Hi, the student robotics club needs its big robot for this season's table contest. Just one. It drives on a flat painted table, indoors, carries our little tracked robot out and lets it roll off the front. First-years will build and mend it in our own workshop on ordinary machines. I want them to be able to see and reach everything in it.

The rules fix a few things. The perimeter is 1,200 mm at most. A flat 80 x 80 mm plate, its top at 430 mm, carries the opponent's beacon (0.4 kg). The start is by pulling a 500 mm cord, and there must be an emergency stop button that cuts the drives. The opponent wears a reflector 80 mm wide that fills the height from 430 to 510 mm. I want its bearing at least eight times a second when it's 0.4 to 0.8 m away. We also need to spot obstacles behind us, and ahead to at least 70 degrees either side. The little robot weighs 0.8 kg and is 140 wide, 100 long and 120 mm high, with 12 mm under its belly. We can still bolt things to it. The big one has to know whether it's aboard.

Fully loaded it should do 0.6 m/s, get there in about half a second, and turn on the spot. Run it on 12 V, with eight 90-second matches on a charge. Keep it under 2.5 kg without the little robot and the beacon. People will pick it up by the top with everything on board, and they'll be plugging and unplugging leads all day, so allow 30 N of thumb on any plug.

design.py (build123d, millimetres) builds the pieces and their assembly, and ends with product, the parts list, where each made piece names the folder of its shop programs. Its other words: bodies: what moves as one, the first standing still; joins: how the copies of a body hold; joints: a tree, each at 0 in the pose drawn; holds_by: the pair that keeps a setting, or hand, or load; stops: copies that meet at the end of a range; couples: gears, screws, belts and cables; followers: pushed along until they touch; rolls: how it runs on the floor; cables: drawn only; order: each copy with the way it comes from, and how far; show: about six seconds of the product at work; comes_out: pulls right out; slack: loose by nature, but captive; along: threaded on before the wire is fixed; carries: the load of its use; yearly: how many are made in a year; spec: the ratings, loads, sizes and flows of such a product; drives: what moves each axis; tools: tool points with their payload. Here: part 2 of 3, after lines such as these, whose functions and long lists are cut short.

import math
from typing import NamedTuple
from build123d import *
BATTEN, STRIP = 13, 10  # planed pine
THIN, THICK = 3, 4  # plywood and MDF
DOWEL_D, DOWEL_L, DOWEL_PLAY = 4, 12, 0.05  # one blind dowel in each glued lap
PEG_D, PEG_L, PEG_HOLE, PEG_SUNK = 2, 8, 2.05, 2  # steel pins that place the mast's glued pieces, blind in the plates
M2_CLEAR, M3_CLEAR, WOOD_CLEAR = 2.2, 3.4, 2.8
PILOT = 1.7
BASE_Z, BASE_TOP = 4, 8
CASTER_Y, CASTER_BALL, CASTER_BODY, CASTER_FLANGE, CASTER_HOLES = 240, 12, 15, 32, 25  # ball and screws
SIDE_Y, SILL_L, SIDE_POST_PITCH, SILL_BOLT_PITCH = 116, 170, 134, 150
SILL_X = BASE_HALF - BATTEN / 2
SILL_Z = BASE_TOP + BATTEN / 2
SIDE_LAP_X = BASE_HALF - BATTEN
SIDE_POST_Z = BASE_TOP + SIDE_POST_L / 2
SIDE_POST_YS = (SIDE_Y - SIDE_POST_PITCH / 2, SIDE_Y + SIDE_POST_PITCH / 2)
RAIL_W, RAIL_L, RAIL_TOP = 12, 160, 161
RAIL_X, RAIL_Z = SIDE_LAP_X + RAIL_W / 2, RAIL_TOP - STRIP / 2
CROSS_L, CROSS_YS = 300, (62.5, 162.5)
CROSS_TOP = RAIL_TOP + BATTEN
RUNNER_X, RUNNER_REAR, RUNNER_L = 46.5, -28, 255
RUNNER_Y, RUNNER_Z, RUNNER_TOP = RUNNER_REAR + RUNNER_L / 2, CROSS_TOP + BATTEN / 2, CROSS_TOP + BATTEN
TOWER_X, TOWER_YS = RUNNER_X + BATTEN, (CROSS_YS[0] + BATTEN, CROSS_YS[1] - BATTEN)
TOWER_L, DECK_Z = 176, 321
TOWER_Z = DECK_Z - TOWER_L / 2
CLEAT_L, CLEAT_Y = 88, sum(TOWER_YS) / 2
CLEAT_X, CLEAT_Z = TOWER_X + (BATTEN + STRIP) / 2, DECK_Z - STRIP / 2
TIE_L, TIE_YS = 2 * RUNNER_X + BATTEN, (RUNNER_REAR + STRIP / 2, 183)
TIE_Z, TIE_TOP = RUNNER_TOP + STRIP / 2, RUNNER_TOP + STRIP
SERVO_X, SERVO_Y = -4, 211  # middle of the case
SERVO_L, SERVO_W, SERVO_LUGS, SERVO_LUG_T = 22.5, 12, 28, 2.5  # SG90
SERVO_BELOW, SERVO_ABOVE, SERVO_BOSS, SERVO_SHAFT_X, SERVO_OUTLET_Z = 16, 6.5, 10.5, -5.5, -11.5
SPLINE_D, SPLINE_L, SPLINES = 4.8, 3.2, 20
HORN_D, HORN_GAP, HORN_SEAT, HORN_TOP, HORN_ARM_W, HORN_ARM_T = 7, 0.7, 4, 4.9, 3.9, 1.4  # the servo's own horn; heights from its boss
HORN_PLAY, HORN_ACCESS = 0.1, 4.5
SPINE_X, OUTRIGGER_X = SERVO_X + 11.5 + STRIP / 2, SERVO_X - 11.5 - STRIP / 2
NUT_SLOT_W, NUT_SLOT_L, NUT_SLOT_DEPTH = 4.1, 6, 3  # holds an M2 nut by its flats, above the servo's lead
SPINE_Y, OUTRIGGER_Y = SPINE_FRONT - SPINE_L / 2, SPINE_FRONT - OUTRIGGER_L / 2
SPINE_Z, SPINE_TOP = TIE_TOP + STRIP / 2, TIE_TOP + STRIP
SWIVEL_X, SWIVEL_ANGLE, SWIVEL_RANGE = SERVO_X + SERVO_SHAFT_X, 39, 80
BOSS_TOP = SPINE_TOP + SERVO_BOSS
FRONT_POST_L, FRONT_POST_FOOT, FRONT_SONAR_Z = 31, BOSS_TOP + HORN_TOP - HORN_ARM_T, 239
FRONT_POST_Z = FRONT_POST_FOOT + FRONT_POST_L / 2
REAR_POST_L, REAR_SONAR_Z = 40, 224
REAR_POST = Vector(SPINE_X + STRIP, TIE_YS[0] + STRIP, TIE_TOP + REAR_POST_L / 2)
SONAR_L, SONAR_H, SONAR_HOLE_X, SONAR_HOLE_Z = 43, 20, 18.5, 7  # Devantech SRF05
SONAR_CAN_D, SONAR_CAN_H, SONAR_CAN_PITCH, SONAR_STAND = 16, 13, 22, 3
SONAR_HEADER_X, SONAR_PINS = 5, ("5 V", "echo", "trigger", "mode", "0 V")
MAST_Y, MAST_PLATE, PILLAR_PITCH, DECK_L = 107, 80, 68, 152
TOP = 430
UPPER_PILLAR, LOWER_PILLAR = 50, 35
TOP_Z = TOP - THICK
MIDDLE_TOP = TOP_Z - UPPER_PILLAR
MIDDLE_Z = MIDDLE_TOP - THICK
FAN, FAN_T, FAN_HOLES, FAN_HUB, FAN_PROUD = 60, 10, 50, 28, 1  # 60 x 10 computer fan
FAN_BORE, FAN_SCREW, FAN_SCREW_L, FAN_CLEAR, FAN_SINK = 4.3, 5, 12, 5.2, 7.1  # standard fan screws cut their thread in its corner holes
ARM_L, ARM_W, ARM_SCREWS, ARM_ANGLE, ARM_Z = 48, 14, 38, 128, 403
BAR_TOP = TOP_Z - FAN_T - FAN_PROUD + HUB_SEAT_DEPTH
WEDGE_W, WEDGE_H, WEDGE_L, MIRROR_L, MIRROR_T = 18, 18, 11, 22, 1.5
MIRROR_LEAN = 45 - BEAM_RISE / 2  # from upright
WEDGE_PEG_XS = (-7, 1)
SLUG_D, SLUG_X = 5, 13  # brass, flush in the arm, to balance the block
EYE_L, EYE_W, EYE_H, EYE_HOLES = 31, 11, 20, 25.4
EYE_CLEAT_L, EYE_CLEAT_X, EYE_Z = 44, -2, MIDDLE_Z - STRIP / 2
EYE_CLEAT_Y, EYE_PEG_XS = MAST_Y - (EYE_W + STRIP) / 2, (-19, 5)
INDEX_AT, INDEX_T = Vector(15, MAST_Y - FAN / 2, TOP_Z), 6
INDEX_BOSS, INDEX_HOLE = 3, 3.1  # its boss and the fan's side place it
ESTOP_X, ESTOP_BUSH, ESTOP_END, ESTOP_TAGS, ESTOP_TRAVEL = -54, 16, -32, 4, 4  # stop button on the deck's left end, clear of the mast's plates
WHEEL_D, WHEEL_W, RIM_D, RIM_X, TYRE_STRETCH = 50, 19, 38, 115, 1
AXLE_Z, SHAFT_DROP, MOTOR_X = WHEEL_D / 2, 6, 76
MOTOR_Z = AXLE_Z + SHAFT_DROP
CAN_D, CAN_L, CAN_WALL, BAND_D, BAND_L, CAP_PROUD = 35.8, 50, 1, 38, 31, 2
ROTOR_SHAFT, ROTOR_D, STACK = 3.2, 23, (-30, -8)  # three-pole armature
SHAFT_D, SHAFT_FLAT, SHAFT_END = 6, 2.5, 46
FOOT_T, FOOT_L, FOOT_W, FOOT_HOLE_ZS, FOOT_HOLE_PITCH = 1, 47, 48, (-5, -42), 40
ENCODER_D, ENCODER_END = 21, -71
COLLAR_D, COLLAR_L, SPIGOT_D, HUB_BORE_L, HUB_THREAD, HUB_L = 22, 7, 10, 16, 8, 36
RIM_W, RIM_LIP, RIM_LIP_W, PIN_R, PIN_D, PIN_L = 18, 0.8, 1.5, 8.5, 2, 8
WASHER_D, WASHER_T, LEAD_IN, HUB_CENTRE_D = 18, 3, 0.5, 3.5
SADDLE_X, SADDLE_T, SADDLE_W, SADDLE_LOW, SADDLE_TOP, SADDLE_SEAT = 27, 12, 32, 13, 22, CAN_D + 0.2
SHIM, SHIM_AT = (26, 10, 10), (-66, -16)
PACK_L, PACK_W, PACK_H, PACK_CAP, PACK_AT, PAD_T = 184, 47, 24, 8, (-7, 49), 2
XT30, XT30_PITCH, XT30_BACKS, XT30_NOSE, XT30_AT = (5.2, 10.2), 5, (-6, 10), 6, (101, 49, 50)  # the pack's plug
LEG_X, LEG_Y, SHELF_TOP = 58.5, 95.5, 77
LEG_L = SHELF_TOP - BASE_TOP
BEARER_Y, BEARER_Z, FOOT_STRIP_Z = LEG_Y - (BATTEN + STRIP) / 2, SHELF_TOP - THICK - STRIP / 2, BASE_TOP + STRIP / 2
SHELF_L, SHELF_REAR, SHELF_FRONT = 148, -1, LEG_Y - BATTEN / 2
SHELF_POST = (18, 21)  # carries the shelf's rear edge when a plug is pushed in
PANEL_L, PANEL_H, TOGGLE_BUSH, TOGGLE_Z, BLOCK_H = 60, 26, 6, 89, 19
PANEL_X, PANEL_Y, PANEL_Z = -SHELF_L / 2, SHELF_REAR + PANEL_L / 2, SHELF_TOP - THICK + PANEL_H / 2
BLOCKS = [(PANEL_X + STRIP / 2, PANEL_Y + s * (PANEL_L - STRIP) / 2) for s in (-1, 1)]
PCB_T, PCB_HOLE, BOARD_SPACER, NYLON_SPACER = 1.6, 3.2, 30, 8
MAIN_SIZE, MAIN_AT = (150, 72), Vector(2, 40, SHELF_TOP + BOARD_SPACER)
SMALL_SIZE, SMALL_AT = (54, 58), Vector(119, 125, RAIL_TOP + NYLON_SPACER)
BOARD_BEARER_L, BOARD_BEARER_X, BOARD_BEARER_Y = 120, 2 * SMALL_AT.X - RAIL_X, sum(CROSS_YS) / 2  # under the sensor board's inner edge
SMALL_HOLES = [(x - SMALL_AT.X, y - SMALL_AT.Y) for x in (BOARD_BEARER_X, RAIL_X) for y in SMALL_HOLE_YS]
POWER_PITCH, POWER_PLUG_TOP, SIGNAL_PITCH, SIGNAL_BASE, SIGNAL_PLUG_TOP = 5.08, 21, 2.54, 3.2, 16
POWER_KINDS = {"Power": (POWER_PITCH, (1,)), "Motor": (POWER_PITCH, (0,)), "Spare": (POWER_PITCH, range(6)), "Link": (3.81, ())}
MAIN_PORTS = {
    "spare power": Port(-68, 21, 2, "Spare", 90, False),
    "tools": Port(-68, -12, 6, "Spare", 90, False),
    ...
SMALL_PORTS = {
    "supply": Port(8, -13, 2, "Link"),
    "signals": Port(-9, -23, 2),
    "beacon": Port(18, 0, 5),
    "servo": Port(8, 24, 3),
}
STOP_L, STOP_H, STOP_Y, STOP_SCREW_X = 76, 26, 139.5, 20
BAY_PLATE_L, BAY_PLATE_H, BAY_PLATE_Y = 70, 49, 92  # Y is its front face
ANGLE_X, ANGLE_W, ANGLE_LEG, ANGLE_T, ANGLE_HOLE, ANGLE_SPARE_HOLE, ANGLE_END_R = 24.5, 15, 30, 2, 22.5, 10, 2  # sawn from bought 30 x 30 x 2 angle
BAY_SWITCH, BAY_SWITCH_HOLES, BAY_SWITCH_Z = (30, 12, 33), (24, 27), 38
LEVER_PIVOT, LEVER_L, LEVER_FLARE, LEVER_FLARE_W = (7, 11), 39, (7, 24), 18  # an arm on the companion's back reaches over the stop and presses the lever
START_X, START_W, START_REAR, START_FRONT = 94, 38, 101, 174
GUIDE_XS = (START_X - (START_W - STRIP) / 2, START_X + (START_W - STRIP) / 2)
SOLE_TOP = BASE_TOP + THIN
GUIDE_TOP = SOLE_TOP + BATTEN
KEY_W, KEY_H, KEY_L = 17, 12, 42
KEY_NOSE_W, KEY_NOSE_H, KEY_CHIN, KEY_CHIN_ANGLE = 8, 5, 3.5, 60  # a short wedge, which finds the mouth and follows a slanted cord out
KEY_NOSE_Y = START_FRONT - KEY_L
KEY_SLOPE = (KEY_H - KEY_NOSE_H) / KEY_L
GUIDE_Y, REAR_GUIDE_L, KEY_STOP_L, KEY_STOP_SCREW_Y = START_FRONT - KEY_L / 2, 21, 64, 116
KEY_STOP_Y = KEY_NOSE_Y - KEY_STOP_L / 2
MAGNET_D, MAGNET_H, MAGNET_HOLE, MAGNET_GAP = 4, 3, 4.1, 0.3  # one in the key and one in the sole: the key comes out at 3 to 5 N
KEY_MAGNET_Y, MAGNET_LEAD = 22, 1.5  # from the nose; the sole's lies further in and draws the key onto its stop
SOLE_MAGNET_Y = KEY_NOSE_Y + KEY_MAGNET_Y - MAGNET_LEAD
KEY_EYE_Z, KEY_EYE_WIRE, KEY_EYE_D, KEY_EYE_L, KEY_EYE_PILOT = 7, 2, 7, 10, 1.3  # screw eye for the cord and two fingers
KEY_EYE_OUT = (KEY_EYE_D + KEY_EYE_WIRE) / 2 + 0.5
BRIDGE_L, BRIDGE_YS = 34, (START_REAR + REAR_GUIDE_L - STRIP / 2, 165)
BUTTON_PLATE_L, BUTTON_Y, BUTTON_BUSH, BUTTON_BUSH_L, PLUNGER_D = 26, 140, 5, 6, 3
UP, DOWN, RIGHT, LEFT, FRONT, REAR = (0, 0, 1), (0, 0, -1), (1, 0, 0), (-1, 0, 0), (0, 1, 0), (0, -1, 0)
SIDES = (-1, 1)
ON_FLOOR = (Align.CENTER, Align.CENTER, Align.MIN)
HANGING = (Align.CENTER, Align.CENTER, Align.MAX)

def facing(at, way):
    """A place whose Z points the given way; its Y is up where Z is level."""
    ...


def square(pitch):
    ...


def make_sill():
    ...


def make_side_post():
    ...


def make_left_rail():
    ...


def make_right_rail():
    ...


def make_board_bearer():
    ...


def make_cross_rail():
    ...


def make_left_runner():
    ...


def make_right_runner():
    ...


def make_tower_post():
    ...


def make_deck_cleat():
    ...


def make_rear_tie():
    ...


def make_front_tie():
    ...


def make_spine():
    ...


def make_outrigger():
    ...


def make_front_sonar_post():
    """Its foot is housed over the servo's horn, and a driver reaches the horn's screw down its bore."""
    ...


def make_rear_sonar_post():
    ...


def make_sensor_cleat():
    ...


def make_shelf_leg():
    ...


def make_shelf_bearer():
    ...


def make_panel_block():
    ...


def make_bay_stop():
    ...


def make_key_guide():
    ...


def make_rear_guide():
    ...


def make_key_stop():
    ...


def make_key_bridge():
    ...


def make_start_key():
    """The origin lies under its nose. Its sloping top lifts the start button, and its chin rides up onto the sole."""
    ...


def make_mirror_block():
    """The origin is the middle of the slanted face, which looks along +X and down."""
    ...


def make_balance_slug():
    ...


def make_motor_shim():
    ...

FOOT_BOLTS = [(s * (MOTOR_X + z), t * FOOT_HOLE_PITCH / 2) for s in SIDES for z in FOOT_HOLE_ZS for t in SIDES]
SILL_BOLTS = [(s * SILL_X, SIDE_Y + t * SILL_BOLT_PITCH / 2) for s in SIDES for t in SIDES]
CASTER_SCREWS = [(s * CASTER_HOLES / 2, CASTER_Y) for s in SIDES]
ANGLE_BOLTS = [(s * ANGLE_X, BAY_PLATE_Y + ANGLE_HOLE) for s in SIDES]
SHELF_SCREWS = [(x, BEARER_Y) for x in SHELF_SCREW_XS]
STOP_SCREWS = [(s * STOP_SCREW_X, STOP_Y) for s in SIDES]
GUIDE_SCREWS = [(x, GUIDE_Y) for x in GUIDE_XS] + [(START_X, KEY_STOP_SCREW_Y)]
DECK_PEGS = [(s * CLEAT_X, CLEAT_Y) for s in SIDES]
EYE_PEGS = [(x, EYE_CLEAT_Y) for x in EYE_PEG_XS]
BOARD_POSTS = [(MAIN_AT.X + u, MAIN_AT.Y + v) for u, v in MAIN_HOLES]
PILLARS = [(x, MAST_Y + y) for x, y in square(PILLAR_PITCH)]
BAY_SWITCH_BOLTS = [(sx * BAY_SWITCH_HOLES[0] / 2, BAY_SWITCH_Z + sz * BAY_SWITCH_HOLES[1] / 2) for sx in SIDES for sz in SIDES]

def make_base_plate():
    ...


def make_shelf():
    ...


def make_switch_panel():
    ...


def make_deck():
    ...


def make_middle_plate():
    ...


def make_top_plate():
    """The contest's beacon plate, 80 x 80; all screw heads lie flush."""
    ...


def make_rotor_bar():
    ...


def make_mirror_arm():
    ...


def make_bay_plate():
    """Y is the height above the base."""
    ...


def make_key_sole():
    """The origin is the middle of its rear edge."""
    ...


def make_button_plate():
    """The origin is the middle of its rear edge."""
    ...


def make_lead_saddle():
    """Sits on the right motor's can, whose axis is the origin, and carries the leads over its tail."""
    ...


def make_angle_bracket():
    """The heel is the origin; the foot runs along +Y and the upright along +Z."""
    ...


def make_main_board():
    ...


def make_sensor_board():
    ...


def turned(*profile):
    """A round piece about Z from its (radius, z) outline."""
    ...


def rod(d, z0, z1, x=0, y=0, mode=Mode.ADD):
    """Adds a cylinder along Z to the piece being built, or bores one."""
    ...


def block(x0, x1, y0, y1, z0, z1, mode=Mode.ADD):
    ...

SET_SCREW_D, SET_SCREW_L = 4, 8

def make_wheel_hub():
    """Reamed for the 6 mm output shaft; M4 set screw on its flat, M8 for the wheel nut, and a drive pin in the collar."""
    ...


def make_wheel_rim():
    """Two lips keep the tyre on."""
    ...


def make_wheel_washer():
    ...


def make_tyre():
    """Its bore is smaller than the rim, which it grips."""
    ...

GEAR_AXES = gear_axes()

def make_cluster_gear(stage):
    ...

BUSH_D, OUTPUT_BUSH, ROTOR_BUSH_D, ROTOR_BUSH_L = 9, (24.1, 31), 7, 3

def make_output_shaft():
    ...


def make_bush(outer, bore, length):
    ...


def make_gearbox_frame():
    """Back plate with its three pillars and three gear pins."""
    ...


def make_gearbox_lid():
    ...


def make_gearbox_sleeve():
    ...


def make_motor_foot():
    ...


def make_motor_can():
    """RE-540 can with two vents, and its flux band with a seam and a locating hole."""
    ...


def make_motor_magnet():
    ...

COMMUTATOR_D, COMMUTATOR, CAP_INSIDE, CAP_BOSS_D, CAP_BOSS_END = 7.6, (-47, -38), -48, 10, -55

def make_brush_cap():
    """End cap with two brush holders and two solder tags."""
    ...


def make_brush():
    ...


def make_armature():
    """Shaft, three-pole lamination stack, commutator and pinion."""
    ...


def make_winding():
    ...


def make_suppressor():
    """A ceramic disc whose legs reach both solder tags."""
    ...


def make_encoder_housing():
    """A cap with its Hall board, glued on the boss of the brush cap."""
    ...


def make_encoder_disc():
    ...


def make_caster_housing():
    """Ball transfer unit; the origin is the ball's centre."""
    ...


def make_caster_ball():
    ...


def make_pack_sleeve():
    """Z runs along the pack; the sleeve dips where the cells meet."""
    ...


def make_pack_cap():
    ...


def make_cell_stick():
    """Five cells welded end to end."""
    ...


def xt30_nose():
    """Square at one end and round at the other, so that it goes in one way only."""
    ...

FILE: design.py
def make_battery_plug():
    with BuildPart() as part:
        Box(*XT30, -XT30_BACKS[0], align=HANGING)
        extrude(xt30_nose(), XT30_NOSE)
        for s in SIDES:
            rod(2, 0, XT30_NOSE, 0, s * XT30_PITCH / 2, Mode.SUBTRACT)
    return part.part


def make_battery_socket():
    with BuildPart() as part:
        Box(*XT30, XT30_BACKS[1], align=ON_FLOOR)
        extrude(xt30_nose(), XT30_NOSE, mode=Mode.SUBTRACT)
        for s in SIDES:
            rod(2, 1, XT30_NOSE, 0, s * XT30_PITCH / 2)
    return part.part


def make_pack_pad():
    with BuildPart() as part:
        Box(120, 20, PAD_T, align=ON_FLOOR)
    return part.part


TOGGLE_PIVOT, TOGGLE_THROW = 5, 12


def make_toggle_body():
    """MTS-101 with an M6 x 0.75 bush; Z = 0 is the back of the panel."""
    with BuildPart() as part:
        block(-4, 4, -6.5, 6.5, -10, 0)
        rod(TOGGLE_BUSH, 0, 8)
        for s in SIDES:
            block(-1, 1, s * 2.4 - 0.4, s * 2.4 + 0.4, -14, -10)
        with Locations((0, 0, TOGGLE_PIVOT)):
            Sphere(1.85, mode=Mode.SUBTRACT)
            with BuildSketch(Plane.YZ.offset(-1.15)):
                with Locations((0, TOGGLE_PIVOT)):
                    lean = math.tan(math.radians(TOGGLE_THROW)) * 4
                    Polygon((-1.15, 0), (1.15, 0), (1.15 + lean, 4), (-1.15 - lean, 4), align=None)
        extrude(amount=2.3, mode=Mode.SUBTRACT)
    return part.part


def make_toggle_lever():
    with BuildPart() as part:
        Sphere(1.8)
        add(turned((0, 0), (1.1, 0), (1.1, 4), (1.5, 12), (1, 13), (0, 13)))
    return part.part


def make_stop_button():
    """Z = 0 is the top of the deck; the room inside the bush keeps the head's collar in."""
    with BuildPart() as part:
        rod(ESTOP_BUSH + 6, 0, 3)
        rod(ESTOP_BUSH, -12, 0)
        rod(ESTOP_BUSH - 1, ESTOP_END + 4, -12)
        for s in SIDES:
            block(-1, 1, s * ESTOP_TAGS - 0.4, s * ESTOP_TAGS + 0.4, ESTOP_END, ESTOP_END + 4)
        rod(8.06, -2, 3, mode=Mode.SUBTRACT)
        rod(10.06, -12, -2, mode=Mode.SUBTRACT)
    return part.part


def make_stop_button_head():
    """Drawn released; a push latches it down and a twist lets it up."""
    return turned((0, -4.1), (5, -4.1), (5, -2.1), (4, -2.1), (4, 7.5), (14, 7.5), (14, 13), (11, 17), (0, 17))


def make_bay_switch():
    """Lever microswitch; the origin is the middle of its back, Y points into the bay."""
    w, t, h = BAY_SWITCH
    with BuildPart() as part:
        Box(w, t, h, align=(Align.CENTER, Align.MIN, Align.CENTER))
        fillet(part.edges().filter_by(Axis.Y), 2)
        block(-7, 7, t, t + 5, -7, 3)
        block(-4.1, 4.1, LEVER_PIVOT[0] - 3, LEVER_PIVOT[0] + 3, LEVER_PIVOT[1] - 3, h, Mode.SUBTRACT)
        with Locations(facing((0, *LEVER_PIVOT), RIGHT)):
            Cylinder(1, 10)
        with Locations(*[facing((x, 0, z - BAY_SWITCH_Z), FRONT) for x, z in BAY_SWITCH_BOLTS]):
            Hole(M2_CLEAR / 2)
    return part.part


def make_bay_lever():
    with BuildPart() as part:
        with Locations(facing((0, 0, 0), RIGHT)):
            Cylinder(2.5, 8)
        block(-4, 4, -1, 1, 0, LEVER_L)
        with BuildSketch(Plane.XZ):
            Polygon((-LEVER_FLARE_W / 2, LEVER_FLARE[0]), (LEVER_FLARE_W / 2, LEVER_FLARE[0]), (4, LEVER_FLARE[1]), (-4, LEVER_FLARE[1]), align=None)
        extrude(amount=1, both=True)
        with Locations(facing((0, 0, 0), RIGHT)):
            Hole(1.03)
    return part.part


def make_start_switch():
    """Miniature push switch, fitted plunger down; Z = 0 is the top of its plate."""
    with BuildPart() as part:
        block(-4, 4, -5.5, 5.5, 0, 9)
        rod(BUTTON_BUSH, -BUTTON_BUSH_L, 0)
        for s in SIDES:
            block(-1, 1, s * 2.5 - 0.3, s * 2.5 + 0.3, 9, 13)
        rod(PLUNGER_D + 0.06, -BUTTON_BUSH_L, 0, mode=Mode.SUBTRACT)
        rod(4.06, 0, 2.5, mode=Mode.SUBTRACT)
    return part.part


BUTTON_STROKE, BUTTON_TRAVEL = 1.7, 1  # all that it can do, and what the key pushes it in; it switches at 0.5


def make_start_plunger():
    """Its round end lies on the key's slope."""
    end = KEY_NOSE_H + KEY_SLOPE * (BUTTON_Y - KEY_NOSE_Y) + PLUNGER_D / 2 * math.hypot(1, KEY_SLOPE) - BATTEN - THIN
    with BuildPart() as part:
        rod(PLUNGER_D, end - PLUNGER_D / 2, BUTTON_TRAVEL)
        fillet(part.edges().sort_by(Axis.Z)[0], PLUNGER_D / 2)
        rod(4, BUTTON_TRAVEL, BUTTON_TRAVEL + 0.8)
    return part.part


def make_key_eye():
    """Z = 0 is the face that it is screwed into; the ring lies in the YZ plane."""
    with BuildPart() as part:
        add(turned(*shank(KEY_EYE_WIRE, KEY_EYE_L, True), (KEY_EYE_WIRE / 2, 0), (0.4 * KEY_EYE_WIRE, KEY_EYE_WIRE), (0, KEY_EYE_WIRE)))
        with Locations(facing((0, 0, KEY_EYE_OUT), RIGHT)):
            Torus(KEY_EYE_D / 2, KEY_EYE_WIRE / 2)
    return part.part


def make_servo_case():
    """Z = 0 is the underside of the lugs; the lead leaves the end that the shaft is at."""
    with BuildPart() as part:
        block(-SERVO_L / 2, SERVO_L / 2, -SERVO_W / 2, SERVO_W / 2, -SERVO_BELOW, SERVO_ABOVE)
        fillet(part.edges().filter_by(Axis.Z), 1)
        Box(SERVO_LUGS + 4.5, SERVO_W, SERVO_LUG_T, align=ON_FLOOR)
        rod(SERVO_W - 0.6, 0, SERVO_BOSS, SERVO_SHAFT_X)
        rod(5.5, 0, SERVO_BOSS, 1)
        block(-SERVO_L / 2, 1 - SERVO_L / 2, -2.1, 2.1, SERVO_OUTLET_Z - 0.7, SERVO_OUTLET_Z + 0.7, Mode.SUBTRACT)
        rod(SPLINE_D + 0.06, SERVO_BOSS - 4, SERVO_BOSS, SERVO_SHAFT_X, mode=Mode.SUBTRACT)
        rod(8.1, SERVO_BOSS - 4, SERVO_BOSS - 1.5, SERVO_SHAFT_X, mode=Mode.SUBTRACT)
        with Locations(*[(s * SERVO_LUGS / 2, 0) for s in SIDES]):
            Hole(M2_CLEAR / 2)
    return part.part


def make_servo_shaft():
    """Z = 0 is the top of the case's boss."""
    with BuildPart() as part:
        add(turned((0, -3.9), (4, -3.9), (4, -1.6), (SPLINE_D / 2, -1.6), (SPLINE_D / 2, SPLINE_L - 0.3), (SPLINE_D / 2 - 0.3, SPLINE_L), (0, SPLINE_L)))
        with BuildSketch():
            with PolarLocations(SPLINE_D / 2, SPLINES):
                Rectangle(0.4, 0.25)
        extrude(amount=SPLINE_L, mode=Mode.SUBTRACT)
        rod(PILOT, -SPLINE_L, SPLINE_L, mode=Mode.SUBTRACT)
    return part.part


def make_servo_horn():
    """Its two arms are snipped to the post's width. Its web stops on the end of the shaft, clear of the case; Z = 0 as for the shaft."""
    with BuildPart() as part:
        rod(HORN_D, HORN_GAP, HORN_TOP)
        block(-STRIP / 2, STRIP / 2, -HORN_ARM_W / 2, HORN_ARM_W / 2, HORN_TOP - HORN_ARM_T, HORN_TOP)
        with BuildSketch():
            Circle(SPLINE_D / 2 + 0.02)
            with PolarLocations(SPLINE_D / 2, SPLINES):
                Rectangle(0.36, 0.23, mode=Mode.SUBTRACT)
        extrude(amount=SPLINE_L, mode=Mode.SUBTRACT)
        with Locations((0, 0, HORN_TOP)):
            CounterBoreHole(1.2, HORN_ACCESS / 2, HORN_TOP - HORN_SEAT)
    return part.part


def make_sonar_board():
    """Z points the way it looks, Y up; Z = 0 is the board's back."""
    header = len(SONAR_PINS) * SIGNAL_PITCH
    with BuildPart() as part:
        Box(SONAR_L, SONAR_H, PCB_T, align=ON_FLOOR)
        block(-16, -8, -6, 0, -1.5, 0)
        block(-4, 6, -8, -4, -1.5, 0)
        block(SONAR_HEADER_X - header / 2, SONAR_HEADER_X + header / 2, 2, SONAR_H / 2, -4, 0)
        with Locations(*[(s * SONAR_HOLE_X, s * SONAR_HOLE_Z) for s in SIDES]):
            Hole(3.1 / 2)
    return part.part


def make_transducer():
    r = SONAR_CAN_D / 2
    return turned((0, 0), (r, 0), (r, SONAR_CAN_H - 0.5), (r - 0.5, SONAR_CAN_H), (r - 1.5, SONAR_CAN_H), (r - 1.5, SONAR_CAN_H - 1.2), (0, SONAR_CAN_H - 1.2))


def make_transducer_mesh():
    with BuildPart() as part:
        rod(SONAR_CAN_D - 3, SONAR_CAN_H - 1.2, SONAR_CAN_H - 0.7)
    return part.part


def make_fan_frame():
    """Hangs from Z = 0, with its struts and stator against the top plate."""
    with BuildPart() as part:
        with BuildSketch():
            RectangleRounded(FAN, FAN, 3)
            Circle(FAN / 2 - 1.5, mode=Mode.SUBTRACT)
        extrude(amount=-FAN_T)
        with BuildSketch():
            Circle(FAN_HUB / 2)
            with PolarLocations(0, 2):
                Rectangle(FAN - 1, 3)
            Rectangle(3, FAN - 1)
        extrude(amount=-1.5)
        rod(6, -8.9, 0)
        rod(FAN_HUB - 7, -7.5, -3.5)
        rod(2.04, -9, 0, mode=Mode.SUBTRACT)
        rod(4, -1.5, 0, mode=Mode.SUBTRACT)
        with Locations(*square(FAN_HOLES)):
            Hole(FAN_BORE / 2)
    return part.part


def make_fan_rotor():
    bottom = -FAN_T - FAN_PROUD
    with BuildPart() as part:
        rod(FAN_HUB, bottom, -2)
        with PolarLocations(FAN_HUB / 2 + 6.2, 7):
            with Locations((0, 0, -5.8)):
                Box(14, 11, 0.8, rotation=(32, 0, 0))
        rod(FAN_HUB - 5, -9, -2, mode=Mode.SUBTRACT)
        rod(2, -9, -0.5)
        rod(3.4, -1.4, -0.5)
    return part.part


def make_mirror():
    with BuildPart() as part:
        Box(WEDGE_W, MIRROR_L, MIRROR_T, align=ON_FLOOR)
    return part.part


def make_index_sensor():
    """Reflective sensor, level with the rotor bar, one end of which is blacked; it hangs from Z = 0 behind Y = 0."""
    with BuildPart() as part:
        block(-7, 7, -INDEX_T, 0, -20, 0)
        rod(INDEX_BOSS, 0, PEG_SUNK - 0.2, 0, -INDEX_T / 2)
        for s in SIDES:
            with Locations(facing((s * 2.5, 0, BAR_TOP - THICK / 2 - TOP_Z), FRONT)):
                Cylinder(1.5, 1, align=ON_FLOOR)
    return part.part


def make_beacon_sensor():
    """Z = 0 is the line of its two screws; the lens looks up."""
    with BuildPart() as part:
        block(-EYE_L / 2, EYE_L / 2, -EYE_W / 2, EYE_W / 2, 4 - EYE_H, 4)
        fillet(part.edges().filter_by(Axis.Y), 1.5)
        with BuildSketch(Plane.XY.offset(4)):
            SlotOverall(15, 8)
        extrude(amount=0.8)
        with Locations(facing((EYE_L / 2, 0, -11), RIGHT)):
            Cylinder(4, 12, align=ON_FLOOR)
        with Locations(*[facing((s * EYE_HOLES / 2, 0, 0), FRONT) for s in SIDES]):
            Hole(3.2 / 2)
    return part.part


def poles(count, pitch):
    return [((k - (count - 1) / 2) * pitch, 0) for k in range(count)]


def make_power_socket(count, kind):
    """Phoenix MSTBVA 2.5, or MCV 1.5 at the smaller pitch; the scalloped wall keeps the plug the right way round."""
    pitch, coded = POWER_KINDS[kind]
    with BuildPart() as part:
        block(-count * POWER_PITCH / 2 - 1, count * POWER_PITCH / 2 + 1, -3.8, 4.8, 0, 12)
        block(-count * POWER_PITCH / 2, count * POWER_PITCH / 2, -2.6, 2.4, 3, 12, Mode.SUBTRACT)
        for k, (x, _) in enumerate(poles(count, POWER_PITCH)):
            rod(4, 3, 12, x, 1.8, Mode.SUBTRACT)
            rod(1, 3, 10.5, x)
            if k in coded:
                block(x - 0.5, x + 0.5, -2.6, -1.7, 3, 12)
    return scale(part.part, pitch / POWER_PITCH, about=(0, 0, 0))


def make_power_plug(kind):
    """Only the coding groove that its own socket needs is left open."""
    pitch, coded = POWER_KINDS[kind]
    with BuildPart() as part:
        block(-POWER_PITCH, POWER_PITCH, -2.6, 2.4, 4, 12)
        block(-POWER_PITCH, POWER_PITCH, -7, 4.8, 12, POWER_PLUG_TOP)
        for k, (x, _) in enumerate(poles(2, POWER_PITCH)):
            rod(4, 4, 12, x, 1.8)
            rod(1, 4, 11, x, mode=Mode.SUBTRACT)
            with Locations(facing((x, -7, 16.5), REAR)):
                Hole(1.8, 2)
            if k in coded:
                block(x - 0.6, x + 0.6, -2.6, -1.6, 4, 12, Mode.SUBTRACT)
    return scale(part.part, pitch / POWER_PITCH, about=(0, 0, 0))


def make_header(count):
    """Molex KK 254 with its polarising wall."""
    with BuildPart() as part:
        block(-count * SIGNAL_PITCH / 2, count * SIGNAL_PITCH / 2, -2.9, 2.9, 0, SIGNAL_BASE)
        block((1 - count) * SIGNAL_PITCH / 2, (count - 1) * SIGNAL_PITCH / 2, -2.9, -2, 0, 11.7)
        for x, _ in poles(count, SIGNAL_PITCH):
            rod(0.8, 0, 10.7, x)
    return part.part


def make_signal_plug(count):
    """Its two polarising ribs straddle the header's wall."""
    with BuildPart() as part:
        block(-count * SIGNAL_PITCH / 2, count * SIGNAL_PITCH / 2, -2.9, 2.8, SIGNAL_BASE, SIGNAL_PLUG_TOP)
        block((1 - count) * SIGNAL_PITCH / 2 - 0.2, (count - 1) * SIGNAL_PITCH / 2 + 0.2, -2.9, -2, SIGNAL_BASE, SIGNAL_PLUG_TOP, Mode.SUBTRACT)
        for x, _ in poles(count, SIGNAL_PITCH):
            rod(0.8, 0, 11.5, x, mode=Mode.SUBTRACT)
    return part.part


def make_lead_connector():
    with BuildPart() as part:
        Box(8, 3, 12)
    return part.part


def make_lead_joiner():
    with BuildPart() as part:
        block(-9, 9, -4, 4, 0, 8)
        for s in SIDES:
            rod(5, 8, 12, s * 4)
            rod(3, 10, 12, s * 4, mode=Mode.SUBTRACT)
    return part.part


# ================================================================ standard parts
PAN_HEADS = {2: (4, 1.6), 2.2: (4.2, 1.8), 2.9: (5.5, 2.4), 3: (5.6, 2.4)}
SUNK_HEADS = {2: 4.48, 2.5: 5, 3: 6.72, FAN_SCREW: 7}
NUTS = {2: (4, 1.6), 3: (5.5, 2.4), 8: (13, 6.8)}


def shank(d, length, pointed):
    return [(0, -length), (0.1, -length), (d / 2, -length + 1.1 * d)] if pointed else [(0, -length), (0.4 * d, -length), (d / 2, -length + 0.1 * d)]


def add_cross_recess(d, top):
    for a, b in ((d / 2, d / 10), (d / 10, d / 2)):
        block(-a, a, -b, b, top - 0.35 * d, top, Mode.SUBTRACT)


def add_hexagon(flats, z0, z1, mode=Mode.ADD):
    extrude(Pos(0, 0, z0) * Face(Wire.make_polygon([Vector(flats / math.sqrt(3), 0).rotate(Axis.Z, 60 * k) for k in range(6)])), z1 - z0, dir=UP, mode=mode)


def make_pan_screw(d, length, pointed=False):
    head, high = PAN_HEADS[d]
    with BuildPart() as part:
        add(turned(*shank(d, length, pointed), (d / 2, 0), (head / 2, 0), (head / 2, 0.45 * high), (0.3 * head, high), (0, high)))
        add_cross_recess(d, high)
    return part.part


def make_sunk_screw(d, length, pointed=False):
    head = SUNK_HEADS[d]
    with BuildPart() as part:
        add(turned(*shank(d, length, pointed), (d / 2, (d - head) / 2), (head / 2, 0), (0, 0)))
        if pointed:
            add_cross_recess(d, 0)
        else:
            add_hexagon(2 * d / 3, -0.37 * d, 0, Mode.SUBTRACT)
    return part.part


def make_fan_screw():
    head = SUNK_HEADS[FAN_SCREW]
    with BuildPart() as part:
        add(turned(*shank(FAN_SCREW, FAN_SCREW_L, False), (FAN_SCREW / 2, (FAN_SCREW - head) / 2), (head / 2, 0), (0, 0)))
        add_cross_recess(4, 0)
    return part.part


def make_cap_screw(length):
    """M3; an angled key reaches it under the rails."""
    with BuildPart() as part:
        add(turned(*shank(3, length, False), (1.5, 0), (2.75, 0), (2.75, 2.7), (2.5, 3), (0, 3)))
        add_hexagon(2.5, 1.4, 3, Mode.SUBTRACT)
    return part.part


def make_set_screw():
    with BuildPart() as part:
        add(turned(*shank(SET_SCREW_D, SET_SCREW_L, False), (SET_SCREW_D / 2, 0), (0, 0)))
        add_hexagon(2, -2.3, 0, Mode.SUBTRACT)
    return part.part


def make_nut(d, flats, high):
    edge = flats / math.sqrt(3) - flats / 2
    with BuildPart() as part:
        add_hexagon(flats, 0, high)
        add(turned((d / 2, 0), (flats / 2, 0), (flats / 2 + 1.1 * edge, 0.65 * edge), (flats / 2 + 1.1 * edge, high - 0.65 * edge), (flats / 2, high), (d / 2, high)), mode=Mode.INTERSECT)
    return part.part


def make_lock_nut():
    """M3 with a nylon insert."""
    high = NUTS[3][1]
    with BuildPart() as part:
        add(make_nut(3, *NUTS[3]))
        add(turned((1.5, high), (2.6, high), (2.6, 3.6), (2.2, 4), (1.5, 4)))
    return part.part


def make_spacer(flats, length, tapped, stud=0):
    """Hexagon spacer with M3 ends: tapped below, and tapped or with a stud above."""
    with BuildPart() as part:
        add_hexagon(flats, 0, length)
        rod(3, 0, tapped, mode=Mode.SUBTRACT)
        if stud:
            rod(3, length, length + stud)
        else:
            rod(3, length - tapped, length, mode=Mode.SUBTRACT)
    return part.part


def make_pin(d, length, lead):
    return turned((0, 0), (d / 2 - lead, 0), (d / 2, lead), (d / 2, length - lead), (d / 2 - lead, length), (0, length))


# ================================================================ places
def side(s):
    return RIGHT if s > 0 else LEFT


def half_turn(s):
    """Pieces are drawn for the left side and turned for the right."""
    return Rot(0, 0, 180 if s > 0 else 0)


MOTORS = [facing((s * MOTOR_X, 0, MOTOR_Z), side(s)) for s in SIDES]
WHEELS = [facing((s * RIM_X, 0, AXLE_Z), side(s)) for s in SIDES]
HUBS = [wheel * Pos(0, 0, -COLLAR_L) for wheel in WHEELS]
PACK = facing((*PACK_AT, BASE_TOP + PAD_T + PACK_H / 2), RIGHT)
TOGGLE = facing((PANEL_X, PANEL_Y, TOGGLE_Z), LEFT)
ESTOP = Pos(ESTOP_X, MAST_Y, DECK_Z + THIN)
FAN_AT = Pos(0, MAST_Y, TOP_Z)
MIRROR_HEAD = Pos(0, MAST_Y) * Rot(0, 0, ARM_ANGLE)
MIRROR_AT = MIRROR_HEAD * Pos(0, 0, ARM_Z - WEDGE_H / 2)
ARM_BOLTS = [MIRROR_HEAD * Pos(s * ARM_SCREWS / 2, 0) for s in SIDES]
SWIVEL = Pos(SWIVEL_X, SERVO_Y) * Rot(0, 0, SWIVEL_ANGLE)
SONARS = [SWIVEL * facing((SONAR_HOLE_X, STRIP / 2 + SONAR_STAND, FRONT_SONAR_Z), FRONT), facing((REAR_POST.X - SONAR_HOLE_X, REAR_POST.Y - STRIP / 2 - SONAR_STAND, REAR_SONAR_Z), REAR)]
SONAR_CANS = [sonar * Pos(s * SONAR_CAN_PITCH / 2 - 0.5, -1.5, PCB_T) for sonar in SONARS for s in SIDES]
SONAR_BOLTS = [sonar * Pos(SONAR_HOLE_X, SONAR_HOLE_Z) for sonar in SONARS]
SERVO_BOLTS = [(SERVO_X + s * SERVO_LUGS / 2, SERVO_Y) for s in SIDES]
BAY_SWITCH_AT = Pos(0, BAY_PLATE_Y, BAY_SWITCH_Z)
BUTTON_AT = Pos(START_X, BUTTON_Y, GUIDE_TOP + THIN)
KEY_AT = Pos(START_X, KEY_NOSE_Y, SOLE_TOP)
CONNECTOR_AT = Vector(150, 84, 218)
JOINER_AT = Vector(60, 3, MOTOR_Z + BAND_D / 2)
PORTS = {name: (board, port, Pos(at + Vector(port.u, port.v, PCB_T)) * Rot(0, 0, port.turn))
         for board, at, ports in (("Main board-1", MAIN_AT, MAIN_PORTS), ("Sensor board-1", SMALL_AT, SMALL_PORTS)) for name, port in ports.items()}


def socket_name(port):
    return f"{port.power} socket {port.poles} way" if port.power else f"Header {port.poles} way"


def plug_name(port):
    return f"{port.power} plug" if port.power else f"Signal plug {port.poles} way"


def sockets(name):
    return [place for _, port, place in PORTS.values() if socket_name(port) == name]


def plugs(name):
    return [place for _, port, place in PORTS.values() if port.plugged and plug_name(port) == name]


# Each dowelled lap: its two battens, the middle of the dowel, and the way from the first batten into the second.
LAPS = (
    [(f"Sill-{i + 1}", f"Side post-{2 * i + k + 1}", (s * SIDE_LAP_X, y, SILL_Z), side(-s)) for i, s in enumerate(SIDES) for k, y in enumerate(SIDE_POST_YS)]
    + [(f"Side post-{2 * i + k + 1}", f"{hand} rail-1", (s * SIDE_LAP_X, y, RAIL_Z), side(s)) for i, (s, hand) in enumerate(zip(SIDES, ("Left", "Right"))) for k, y in enumerate(SIDE_POST_YS)]
    + [(f"{hand} rail-1", f"Cross rail-{k + 1}", (s * RAIL_X, y, RAIL_TOP), UP) for s, hand in zip(SIDES, ("Left", "Right")) for k, y in enumerate(CROSS_YS)]
    + [(f"Cross rail-{k + 1}", f"{hand} runner-1", (s * RUNNER_X, y, CROSS_TOP), UP) for s, hand in zip(SIDES, ("Left", "Right")) for k, y in enumerate(CROSS_YS)]
    + [(f"{hand} runner-1", f"Tower post-{2 * i + k + 1}", (s * (TOWER_X - BATTEN / 2), y, RUNNER_Z), side(s)) for i, (s, hand) in enumerate(zip(SIDES, ("Left", "Right"))) for k, y in enumerate(TOWER_YS)]
    + [(f"Tower post-{2 * i + k + 1}", f"Deck cleat-{i + 1}", (s * (TOWER_X + BATTEN / 2), y, CLEAT_Z), side(s)) for i, s in enumerate(SIDES) for k, y in enumerate(TOWER_YS)]
    + [(f"{hand} runner-1", f"{end} tie-1", (s * RUNNER_X, y, RUNNER_TOP), UP) for s, hand in zip(SIDES, ("Left", "Right")) for end, y in zip(("Rear", "Front"), TIE_YS)]
    + [(f"{end} tie-1", "Spine-1", (SPINE_X, y, TIE_TOP), UP) for end, y in zip(("Rear", "Front"), TIE_YS)]
    + [("Front tie-1", "Outrigger-1", (OUTRIGGER_X, TIE_YS[1], TIE_TOP), UP), ("Spine-1", "Rear sonar post-1", (SPINE_X + STRIP / 2, REAR_POST.Y, SPINE_Z), RIGHT)]
    + [("Shelf bearer-2", f"Shelf leg-{i + 1}", (s * LEG_X, SHELF_FRONT, FOOT_STRIP_Z), FRONT) for i, s in enumerate(SIDES)]
    + [(f"Shelf leg-{i + 1}", "Shelf bearer-1", (s * LEG_X, SHELF_FRONT, BEARER_Z), REAR) for i, s in enumerate(SIDES)]
    + [(f"Cross rail-{k + 1}", "Board bearer-1", (BOARD_BEARER_X, y, RAIL_TOP), DOWN) for k, y in enumerate(CROSS_YS)]
)


def under_base(spots):
    return [facing((x, y, BASE_Z), DOWN) for x, y in spots]


def level(spots, z, way=UP):
    return [facing((x, y, z), way) for x, y in spots]


def copies(places, piece):
    return [place * piece for place in places]


if __name__ == "__main__":
    m2_nut, m3_nut = make_nut(2, *NUTS[2]), make_nut(3, *NUTS[3])
    m3_sunk, m3_pan, short_wood_screw, long_wood_screw = make_sunk_screw(3, 10), make_pan_screw(3, 8), make_sunk_screw(2.5, 10, True), make_sunk_screw(2.5, 16, True)
    long_m3_pan, tapping_screw, m2_pan = make_pan_screw(3, 25), make_pan_screw(2.2, 13, True), make_pan_screw(2, 20)
    peg, magnet = make_pin(PEG_D, PEG_L, 0.2), make_pin(MAGNET_D, MAGNET_H, 0.15)
    assembly = Compound(children=[
        Pos(0, 0, BASE_Z) * make_base_plate(),  # Base plate-1
        *copies([Pos(s * SILL_X, SIDE_Y, SILL_Z) * half_turn(s) for s in SIDES], make_sill()),  # Sill
        *copies([Pos(s * (SIDE_LAP_X - BATTEN / 2), y, SIDE_POST_Z) * half_turn(s) for s in SIDES for y in SIDE_POST_YS], make_side_post()),  # Side post
        Pos(-RAIL_X, SIDE_Y, RAIL_Z) * make_left_rail(),  # Left rail-1
        Pos(RAIL_X, SIDE_Y, RAIL_Z) * make_right_rail(),  # Right rail-1
        *copies([Pos(0, y, RAIL_TOP + BATTEN / 2) for y in CROSS_YS], make_cross_rail()),  # Cross rail
        Pos(BOARD_BEARER_X, BOARD_BEARER_Y, RAIL_Z) * make_board_bearer(),  # Board bearer-1
        Pos(-RUNNER_X, RUNNER_Y, RUNNER_Z) * make_left_runner(),  # Left runner-1
        Pos(RUNNER_X, RUNNER_Y, RUNNER_Z) * make_right_runner(),  # Right runner-1
        *copies([Pos(s * TOWER_X, y, TOWER_Z) * half_turn(s) for s in SIDES for y in TOWER_YS], make_tower_post()),  # Tower post
        *copies([Pos(s * CLEAT_X, CLEAT_Y, CLEAT_Z) * half_turn(s) for s in SIDES], make_deck_cleat()),  # Deck cleat
        Pos(0, TIE_YS[0], TIE_Z) * make_rear_tie(),  # Rear tie-1
        Pos(0, TIE_YS[1], TIE_Z) * make_front_tie(),  # Front tie-1
        Pos(SPINE_X, SPINE_Y, SPINE_Z) * make_spine(),  # Spine-1
        Pos(OUTRIGGER_X, OUTRIGGER_Y, SPINE_Z) * make_outrigger(),  # Outrigger-1
        *copies([facing(at, way) * Pos(0, 0, -DOWEL_L / 2) for _, _, at, way in LAPS], make_pin(DOWEL_D - DOWEL_PLAY, DOWEL_L, LEAD_IN)),  # Dowel
        *copies(under_base(SILL_BOLTS), make_sunk_screw(3, 20)),  # Sill bolt
        *copies(level(SILL_BOLTS, BASE_TOP + BATTEN), m3_nut),  # Sill nut

        Pos(0, CASTER_Y, CASTER_BALL / 2) * make_caster_housing(),  # Caster housing-1
        Pos(0, CASTER_Y, CASTER_BALL / 2) * make_caster_ball(),  # Caster ball-1
        *copies(under_base(CASTER_SCREWS), make_sunk_screw(3, 8)),  # Caster screw

        *copies(MOTORS, make_motor_foot()),  # Motor foot
        *copies(MOTORS, make_motor_can()),  # Motor can
        *copies([motor * Rot(0, 0, 25 + turn) for motor in MOTORS for turn in (0, 180)], make_motor_magnet()),  # Motor magnet
        *copies(MOTORS, make_brush_cap()),  # Brush cap
        *copies([motor * Rot(0, 0, turn) for motor in MOTORS for turn in (0, 180)], make_brush()),  # Brush

        *copies([motor * Pos(0, 0, z - ROTOR_BUSH_L) for motor in MOTORS for z in (0, CAP_INSIDE)], make_bush(ROTOR_BUSH_D, ROTOR_SHAFT, ROTOR_BUSH_L)),  # Rotor bush
        *copies(MOTORS, make_armature()),  # Armature
        *copies([motor * Rot(0, 0, turn) for motor in MOTORS for turn in (0, 120, 240)], make_winding()),  # Winding
        *copies(MOTORS, make_gearbox_frame()),  # Gearbox frame
        *copies([motor * Pos(GEAR_AXES[1]) for motor in MOTORS], make_cluster_gear(0)),  # First gear
        *copies([motor * Pos(GEAR_AXES[2]) for motor in MOTORS], make_cluster_gear(1)),  # Second gear
        *copies([motor * Pos(GEAR_AXES[3]) for motor in MOTORS], make_cluster_gear(2)),  # Third gear
        *copies([motor * Pos(GEAR_AXES[4]) for motor in MOTORS], make_output_shaft()),  # Output shaft
        *copies([motor * Pos(0, -SHAFT_DROP, OUTPUT_BUSH[0]) for motor in MOTORS], make_bush(BUSH_D, SHAFT_D, OUTPUT_BUSH[1] - OUTPUT_BUSH[0])),  # Output bush
        *copies(MOTORS, make_gearbox_lid()),  # Gearbox lid
        *copies(MOTORS, make_gearbox_sleeve()),  # Gearbox sleeve
        *copies(MOTORS, make_suppressor()),  # Suppressor
        *copies(MOTORS, make_encoder_housing()),  # Encoder housing
        *copies([motor * Pos(0, 0, ENCODER_END + 7) for motor in MOTORS], make_encoder_disc()),  # Encoder disc
        *copies(under_base(FOOT_BOLTS), m3_sunk),  # Foot bolt
        *copies(level(FOOT_BOLTS, BASE_TOP + FOOT_T), make_lock_nut()),  # Foot nut
        facing((SADDLE_X, 0, MOTOR_Z + (CAN_D - SADDLE_SEAT) / 2), RIGHT) * make_lead_saddle(),  # Lead saddle-1
        Pos(JOINER_AT) * make_lead_joiner(),  # Lead joiner-1
        facing((*SHIM_AT, BASE_TOP + FOOT_T), REAR) * make_motor_shim(),  # Motor shim-1

        *copies(HUBS, make_wheel_hub()),  # Wheel hub
        *copies([hub * Pos(0, SHAFT_FLAT + SET_SCREW_L, COLLAR_L / 2) * Rot(-90, 0, 0) for hub in HUBS], make_set_screw()),  # Set screw
        *copies([wheel * Pos(0, -PIN_R, -PIN_L / 2) for wheel in WHEELS], make_pin(PIN_D, PIN_L, 0.2)),  # Drive pin
        *copies(WHEELS, make_wheel_rim()),  # Wheel rim
        *copies(WHEELS, make_tyre()),  # Tyre
        *copies([wheel * Pos(0, 0, RIM_W) for wheel in WHEELS], make_wheel_washer()),  # Wheel washer
        *copies([wheel * Pos(0, 0, RIM_W + WASHER_T) for wheel in WHEELS], make_nut(8, *NUTS[8])),  # Wheel nut

        Pos(*PACK_AT, BASE_TOP) * make_pack_pad(),  # Battery pad-1
        PACK * make_pack_sleeve(),  # Battery sleeve-1
        *copies([PACK, PACK * Rot(0, 180, 0)], make_pack_cap()),  # Battery cap
        *copies([PACK * Pos(s * (PACK_W - PACK_H) / 2, 0) * Rot(0, 90 + 90 * s, 0) for s in SIDES], make_cell_stick()),  # Cell stick
        Pos(XT30_AT) * make_battery_plug(),  # Battery plug-1
        Pos(XT30_AT) * make_battery_socket(),  # Battery socket-1

        *copies([Pos(s * LEG_X, LEG_Y, BASE_TOP + LEG_L / 2) for s in SIDES], make_shelf_leg()),  # Shelf leg
        *copies([Pos(0, BEARER_Y, BEARER_Z), Pos(0, BEARER_Y, FOOT_STRIP_Z) * Rot(0, 180, 0)], make_shelf_bearer()),  # Shelf bearer
        Pos(0, 0, SHELF_TOP - THICK) * make_shelf(),  # Shelf-1
        *copies(level(SHELF_SCREWS, SHELF_TOP) + under_base(SHELF_SCREWS), short_wood_screw),  # Shelf screw
        Pos(*SHELF_POST, BASE_TOP) * make_spacer(5.5, SHELF_TOP - THICK - BASE_TOP, 9),  # Shelf post-1
        *copies(under_base([SHELF_POST]), m3_sunk),  # Post screw
        *copies([Pos(x, y, SHELF_TOP + BLOCK_H / 2) for x, y in BLOCKS], make_panel_block()),  # Panel block
        *copies(level(BLOCKS, SHELF_TOP - THICK, DOWN), tapping_screw),  # Block screw
        facing((PANEL_X, PANEL_Y, PANEL_Z), LEFT) * make_switch_panel(),  # Switch panel-1
        TOGGLE * make_toggle_body(),  # Main switch-1
        TOGGLE * Pos(0, 0, TOGGLE_PIVOT) * Rot(TOGGLE_THROW, 0, 0) * make_toggle_lever(),  # Main switch lever-1
        TOGGLE * Pos(0, 0, THIN) * make_nut(TOGGLE_BUSH, 10, 3),  # Switch nut-1
        *copies(level(BOARD_POSTS, SHELF_TOP), make_spacer(5.5, BOARD_SPACER, 9)),  # Board spacer
        *copies(level(BOARD_POSTS, SHELF_TOP - THICK, DOWN) + level([SHELF_POST], SHELF_TOP), m3_pan),  # Spacer screw
        *copies(level(BOARD_POSTS, MAIN_AT.Z + PCB_T), make_cap_screw(8)),  # Board screw
        Pos(MAIN_AT) * make_main_board(),  # Main board-1
        Pos(SMALL_AT) * make_sensor_board(),  # Sensor board-1
        *copies([Pos(SMALL_AT + Vector(u, v, -NYLON_SPACER)) for u, v in SMALL_HOLES], make_bush(6, PCB_HOLE, NYLON_SPACER)),  # Nylon spacer
        *copies([Pos(SMALL_AT + Vector(u, v, PCB_T)) for u, v in SMALL_HOLES], make_pan_screw(2.9, 16, True)),  # Sensor board screw
        *copies(sockets("Power socket 2 way"), make_power_socket(2, "Power")),  # Power socket 2 way
        *copies(sockets("Motor socket 2 way"), make_power_socket(2, "Motor")),  # Motor socket 2 way
        *copies(sockets("Link socket 2 way"), make_power_socket(2, "Link")),  # Link socket 2 way
        *copies(sockets("Spare socket 2 way"), make_power_socket(2, "Spare")),  # Spare socket 2 way
        *copies(sockets("Spare socket 6 way"), make_power_socket(6, "Spare")),  # Spare socket 6 way
        *copies(sockets("Header 2 way"), make_header(2)),  # Header 2 way
        *copies(sockets("Header 3 way"), make_header(3)),  # Header 3 way
        *copies(sockets("Header 4 way"), make_header(4)),  # Header 4 way
        *copies(sockets("Header 5 way"), make_header(5)),  # Header 5 way
        *copies(sockets("Header 6 way"), make_header(6)),  # Header 6 way
        *copies(plugs("Power plug"), make_power_plug("Power")),  # Power plug
        *copies(plugs("Motor plug"), make_power_plug("Motor")),  # Motor plug
        *copies(plugs("Link plug"), make_power_plug("Link")),  # Link plug
        *copies(plugs("Signal plug 2 way"), make_signal_plug(2)),  # Signal plug 2 way
        *copies(plugs("Signal plug 3 way"), make_signal_plug(3)),  # Signal plug 3 way
        *copies(plugs("Signal plug 4 way"), make_signal_plug(4)),  # Signal plug 4 way
        *copies(plugs("Signal plug 5 way"), make_signal_plug(5)),  # Signal plug 5 way
        *copies(plugs("Signal plug 6 way"), make_signal_plug(6)),  # Signal plug 6 way

        Pos(0, STOP_Y, BASE_TOP + STOP_H / 2) * make_bay_stop(),  # Bay stop-1
        *copies(under_base(STOP_SCREWS), long_wood_screw),  # Stop screw
        facing((0, BAY_PLATE_Y - THIN, BASE_TOP), FRONT) * make_bay_plate(),  # Bay plate-1
        *copies([Pos(s * ANGLE_X, BAY_PLATE_Y, BASE_TOP) for s in SIDES], make_angle_bracket()),  # Angle bracket
        *copies(under_base(ANGLE_BOLTS), m3_sunk),  # Bracket bolt
        *copies([facing((s * ANGLE_X, BAY_PLATE_Y + ANGLE_T, BASE_TOP + ANGLE_HOLE), FRONT) for s in SIDES], m3_pan),  # Bay plate bolt
        *copies(level(ANGLE_BOLTS, BASE_TOP + ANGLE_T) + [facing((s * ANGLE_X, BAY_PLATE_Y - THIN, BASE_TOP + ANGLE_HOLE), REAR) for s in SIDES], m3_nut),  # Bracket nut
        BAY_SWITCH_AT * make_bay_switch(),  # Bay switch-1
        BAY_SWITCH_AT * Pos(0, *LEVER_PIVOT) * make_bay_lever(),  # Bay switch lever-1
        *copies([facing((x, BAY_PLATE_Y + BAY_SWITCH[1], z), FRONT) for x, z in BAY_SWITCH_BOLTS], m2_pan),  # Bay switch bolt
        *copies([facing((x, BAY_PLATE_Y - THIN, z), REAR) for x, z in BAY_SWITCH_BOLTS], m2_nut),  # Bay switch nut
        Pos(START_X, START_REAR, BASE_TOP) * make_key_sole(),  # Key sole-1
        *copies([Pos(x, GUIDE_Y, SOLE_TOP + BATTEN / 2) for x in GUIDE_XS], make_key_guide()),  # Key guide
        *copies([Pos(x, START_REAR + REAR_GUIDE_L / 2, SOLE_TOP + BATTEN / 2) for x in GUIDE_XS], make_rear_guide()),  # Rear guide
        Pos(START_X, KEY_STOP_Y, SOLE_TOP + KEY_H / 2) * make_key_stop(),  # Key stop-1
        *copies(under_base(GUIDE_SCREWS), long_wood_screw),  # Guide screw
        *copies([Pos(START_X, y, GUIDE_TOP + STRIP / 2) for y in BRIDGE_YS], make_key_bridge()),  # Key bridge
        Pos(START_X, KEY_NOSE_Y, GUIDE_TOP) * make_button_plate(),  # Button plate-1
        BUTTON_AT * make_start_switch(),  # Start switch-1
        BUTTON_AT * make_start_plunger(),  # Start plunger-1
        KEY_AT * make_start_key(),  # Start key-1
        *copies([Pos(START_X, SOLE_MAGNET_Y, BASE_TOP), KEY_AT * Pos(0, KEY_MAGNET_Y, MAGNET_GAP)], magnet),  # Key magnet
        KEY_AT * facing((0, KEY_L, KEY_EYE_Z), FRONT) * make_key_eye(),  # Key eye-1

        Pos(SERVO_X, SERVO_Y, SPINE_TOP) * make_servo_case(),  # Servo-1
        SWIVEL * Pos(0, 0, BOSS_TOP) * make_servo_shaft(),  # Servo shaft-1
        *copies(level(SERVO_BOLTS, SPINE_TOP + SERVO_LUG_T), make_pan_screw(2, 12)),  # Servo bolt
        *copies(level(SERVO_BOLTS, TIE_TOP + NUT_SLOT_DEPTH, DOWN), m2_nut),  # Servo nut
        SWIVEL * Pos(0, 0, BOSS_TOP) * make_servo_horn(),  # Servo horn-1
        SWIVEL * Pos(0, 0, BOSS_TOP + HORN_SEAT) * make_pan_screw(2.2, 6.5, True),  # Horn screw-1
        SWIVEL * Pos(0, 0, FRONT_POST_Z) * make_front_sonar_post(),  # Front sonar post-1
        Pos(REAR_POST) * make_rear_sonar_post(),  # Rear sonar post-1
        *copies(SONARS, make_sonar_board()),  # Sonar board
        *copies(SONAR_CANS, make_transducer()),  # Transducer
        *copies(SONAR_CANS, make_transducer_mesh()),  # Transducer mesh
        *copies([bolt * Pos(0, 0, PCB_T) for bolt in SONAR_BOLTS], make_pan_screw(3, 20)),  # Sonar bolt
        *copies([bolt * Pos(0, 0, -SONAR_STAND) for bolt in SONAR_BOLTS], make_bush(6, PCB_HOLE, SONAR_STAND)),  # Sonar spacer
        *copies([bolt * Pos(0, 0, -SONAR_STAND - STRIP) * Rot(180, 0, 0) for bolt in SONAR_BOLTS], m3_nut),  # Sonar nut

        Pos(0, MAST_Y, DECK_Z) * make_deck(),  # Deck-1
        ESTOP * make_stop_button(),  # Stop button-1
        ESTOP * make_stop_button_head(),  # Stop button head-1
        facing((ESTOP_X, MAST_Y, DECK_Z), DOWN) * make_nut(ESTOP_BUSH, 18, 3),  # Stop button nut-1
        *copies(level(DECK_PEGS, DECK_Z + PEG_SUNK, DOWN), peg),  # Deck pin
        *copies(level(PILLARS, DECK_Z, DOWN), long_m3_pan),  # Mast bolt
        *copies(level(PILLARS, DECK_Z + THIN) + level(PILLARS, MIDDLE_Z - LOWER_PILLAR, DOWN), m3_nut),  # Mast nut
        *copies(level(PILLARS, MIDDLE_Z - LOWER_PILLAR), make_spacer(5, LOWER_PILLAR, 12, 10)),  # Lower pillar
        Pos(0, MAST_Y, MIDDLE_Z) * make_middle_plate(),  # Middle plate-1
        *copies(level(PILLARS, MIDDLE_TOP), make_spacer(5.5, UPPER_PILLAR, 9)),  # Upper pillar
        Pos(0, MAST_Y, TOP_Z) * make_top_plate(),  # Top plate-1
        *copies(level(PILLARS, TOP), m3_sunk),  # Top screw
        *copies(level([(x, MAST_Y + y) for x, y in square(FAN_HOLES)], TOP), make_fan_screw()),  # Fan screw
        FAN_AT * make_fan_frame(),  # Fan frame-1
        FAN_AT * make_fan_rotor(),  # Fan rotor-1
        Pos(INDEX_AT) * make_index_sensor(),  # Index sensor-1
        MIRROR_HEAD * Pos(0, 0, BAR_TOP - THICK) * make_rotor_bar(),  # Rotor bar-1
        *copies([bolt * Pos(0, 0, BAR_TOP) for bolt in ARM_BOLTS], make_sunk_screw(2, 16)),  # Arm bolt
        *copies([bolt * Pos(0, 0, z) for z in (BAR_TOP - THICK - NUTS[2][1], ARM_Z + THICK, ARM_Z - NUTS[2][1]) for bolt in ARM_BOLTS], m2_nut),  # Arm nut
        MIRROR_HEAD * Pos(0, 0, ARM_Z) * make_mirror_arm(),  # Mirror arm-1
        MIRROR_HEAD * Pos(SLUG_X, 0, ARM_Z + THICK / 2) * make_balance_slug(),  # Balance slug-1
        *copies([MIRROR_HEAD * Pos(x, 0, ARM_Z + THICK - PEG_L) for x in WEDGE_PEG_XS], peg),  # Block pin
        MIRROR_AT * make_mirror_block(),  # Mirror block-1
        MIRROR_AT * Rot(0, 90 + MIRROR_LEAN, 0) * Rot(0, 0, 90) * make_mirror(),  # Mirror-1
        *copies(level(EYE_PEGS, MIDDLE_Z + PEG_SUNK, DOWN), peg),  # Cleat pin
        Pos(EYE_CLEAT_X, EYE_CLEAT_Y, EYE_Z) * make_sensor_cleat(),  # Sensor cleat-1
        Pos(0, MAST_Y, EYE_Z) * make_beacon_sensor(),  # Beacon sensor-1
        *copies([facing((s * EYE_HOLES / 2, MAST_Y + EYE_W / 2, EYE_Z), FRONT) for s in SIDES], long_m3_pan),  # Sensor bolt
        *copies([facing((s * EYE_HOLES / 2, MAST_Y - EYE_W / 2 - STRIP, EYE_Z), REAR) for s in SIDES], m3_nut),  # Sensor nut
        Pos(CONNECTOR_AT) * make_lead_connector(),  # Lead connector-1
    ])


# ================================================================ wiring
POWER_WIRE, SIGNAL_WIRE, STRAP_WIRE, ENCODER_CABLE, SENSOR_CABLE, START_CORD = 2.2, 1.3, 0.4, 2.4, 4.4, 1.5
RED, BLACK, YELLOW, GREEN, ORANGE = "#c8281a plastic", "black plastic", "#e0c020 plastic", "#0f6b48 plastic", "#e8640f plastic"


def wire(d, finish, points, riding=0, on="front sonar"):
    """One lead through the points; its first few may ride on a moving body."""
    spots = [Vector(p) for p in points]
    chords = [(b - a).normalized() for a, b in zip(spots, spots[1:])]
    ways = [chords[0], *((a + b).normalized() for a, b in zip(chords, chords[1:])), chords[-1]]
    rounded = lambda v: [round(c, 2) for c in v]
    return {"d": d, "finish": finish, "through": [[on if k < riding else "chassis", rounded(p), rounded(w)] for k, (p, w) in enumerate(zip(spots, ways))]}


def into(name, pole=None, rise=6):
    """The last two points of a lead that drops into a pole of a plug, or into its middle."""
    _, port, place = PORTS[name]
    top = POWER_PLUG_TOP * port.pitch / POWER_PITCH if port.power else SIGNAL_PLUG_TOP
    x = 0 if pole is None else poles(port.poles, port.pitch)[pole][0]
    return [(place * Pos(x, 0, top + up)).position for up in (rise, 0)]


def out_of(name, pole=None):
    return into(name, pole)[::-1]


def beside(route, shift):
    return [Vector(p) + Vector(shift) for p in route]


def ribbon(route, core):
    """One core of a three-core ribbon that lies flat along the route."""
    spots = [Vector(p) for p in route]
    chords = [b - a for a, b in zip(spots[:1] + spots, spots[1:] + spots[-1:])]
    return [p + chord.cross(Vector(UP)).normalized() * (core - 1) * (SIGNAL_WIRE + 0.05) for p, chord in zip(spots, chords)]


def twisted(route, strand, lay=22):
    """One strand of a twisted pair along the route."""
    path = Edge.make_spline([Vector(p) for p in route])
    count, spots, across = round(4 * path.length / lay), [], Vector(UP)
    for k in range(count + 1):
        way = path.tangent_at(k / count)
        across = (across - way * across.dot(way)).normalized()
        spots.append(path.position_at(k / count) + across.rotate(Axis((0, 0, 0), way), 90 * k + 180 * strand) * (SIGNAL_WIRE / 2 + 0.05))
    return spots
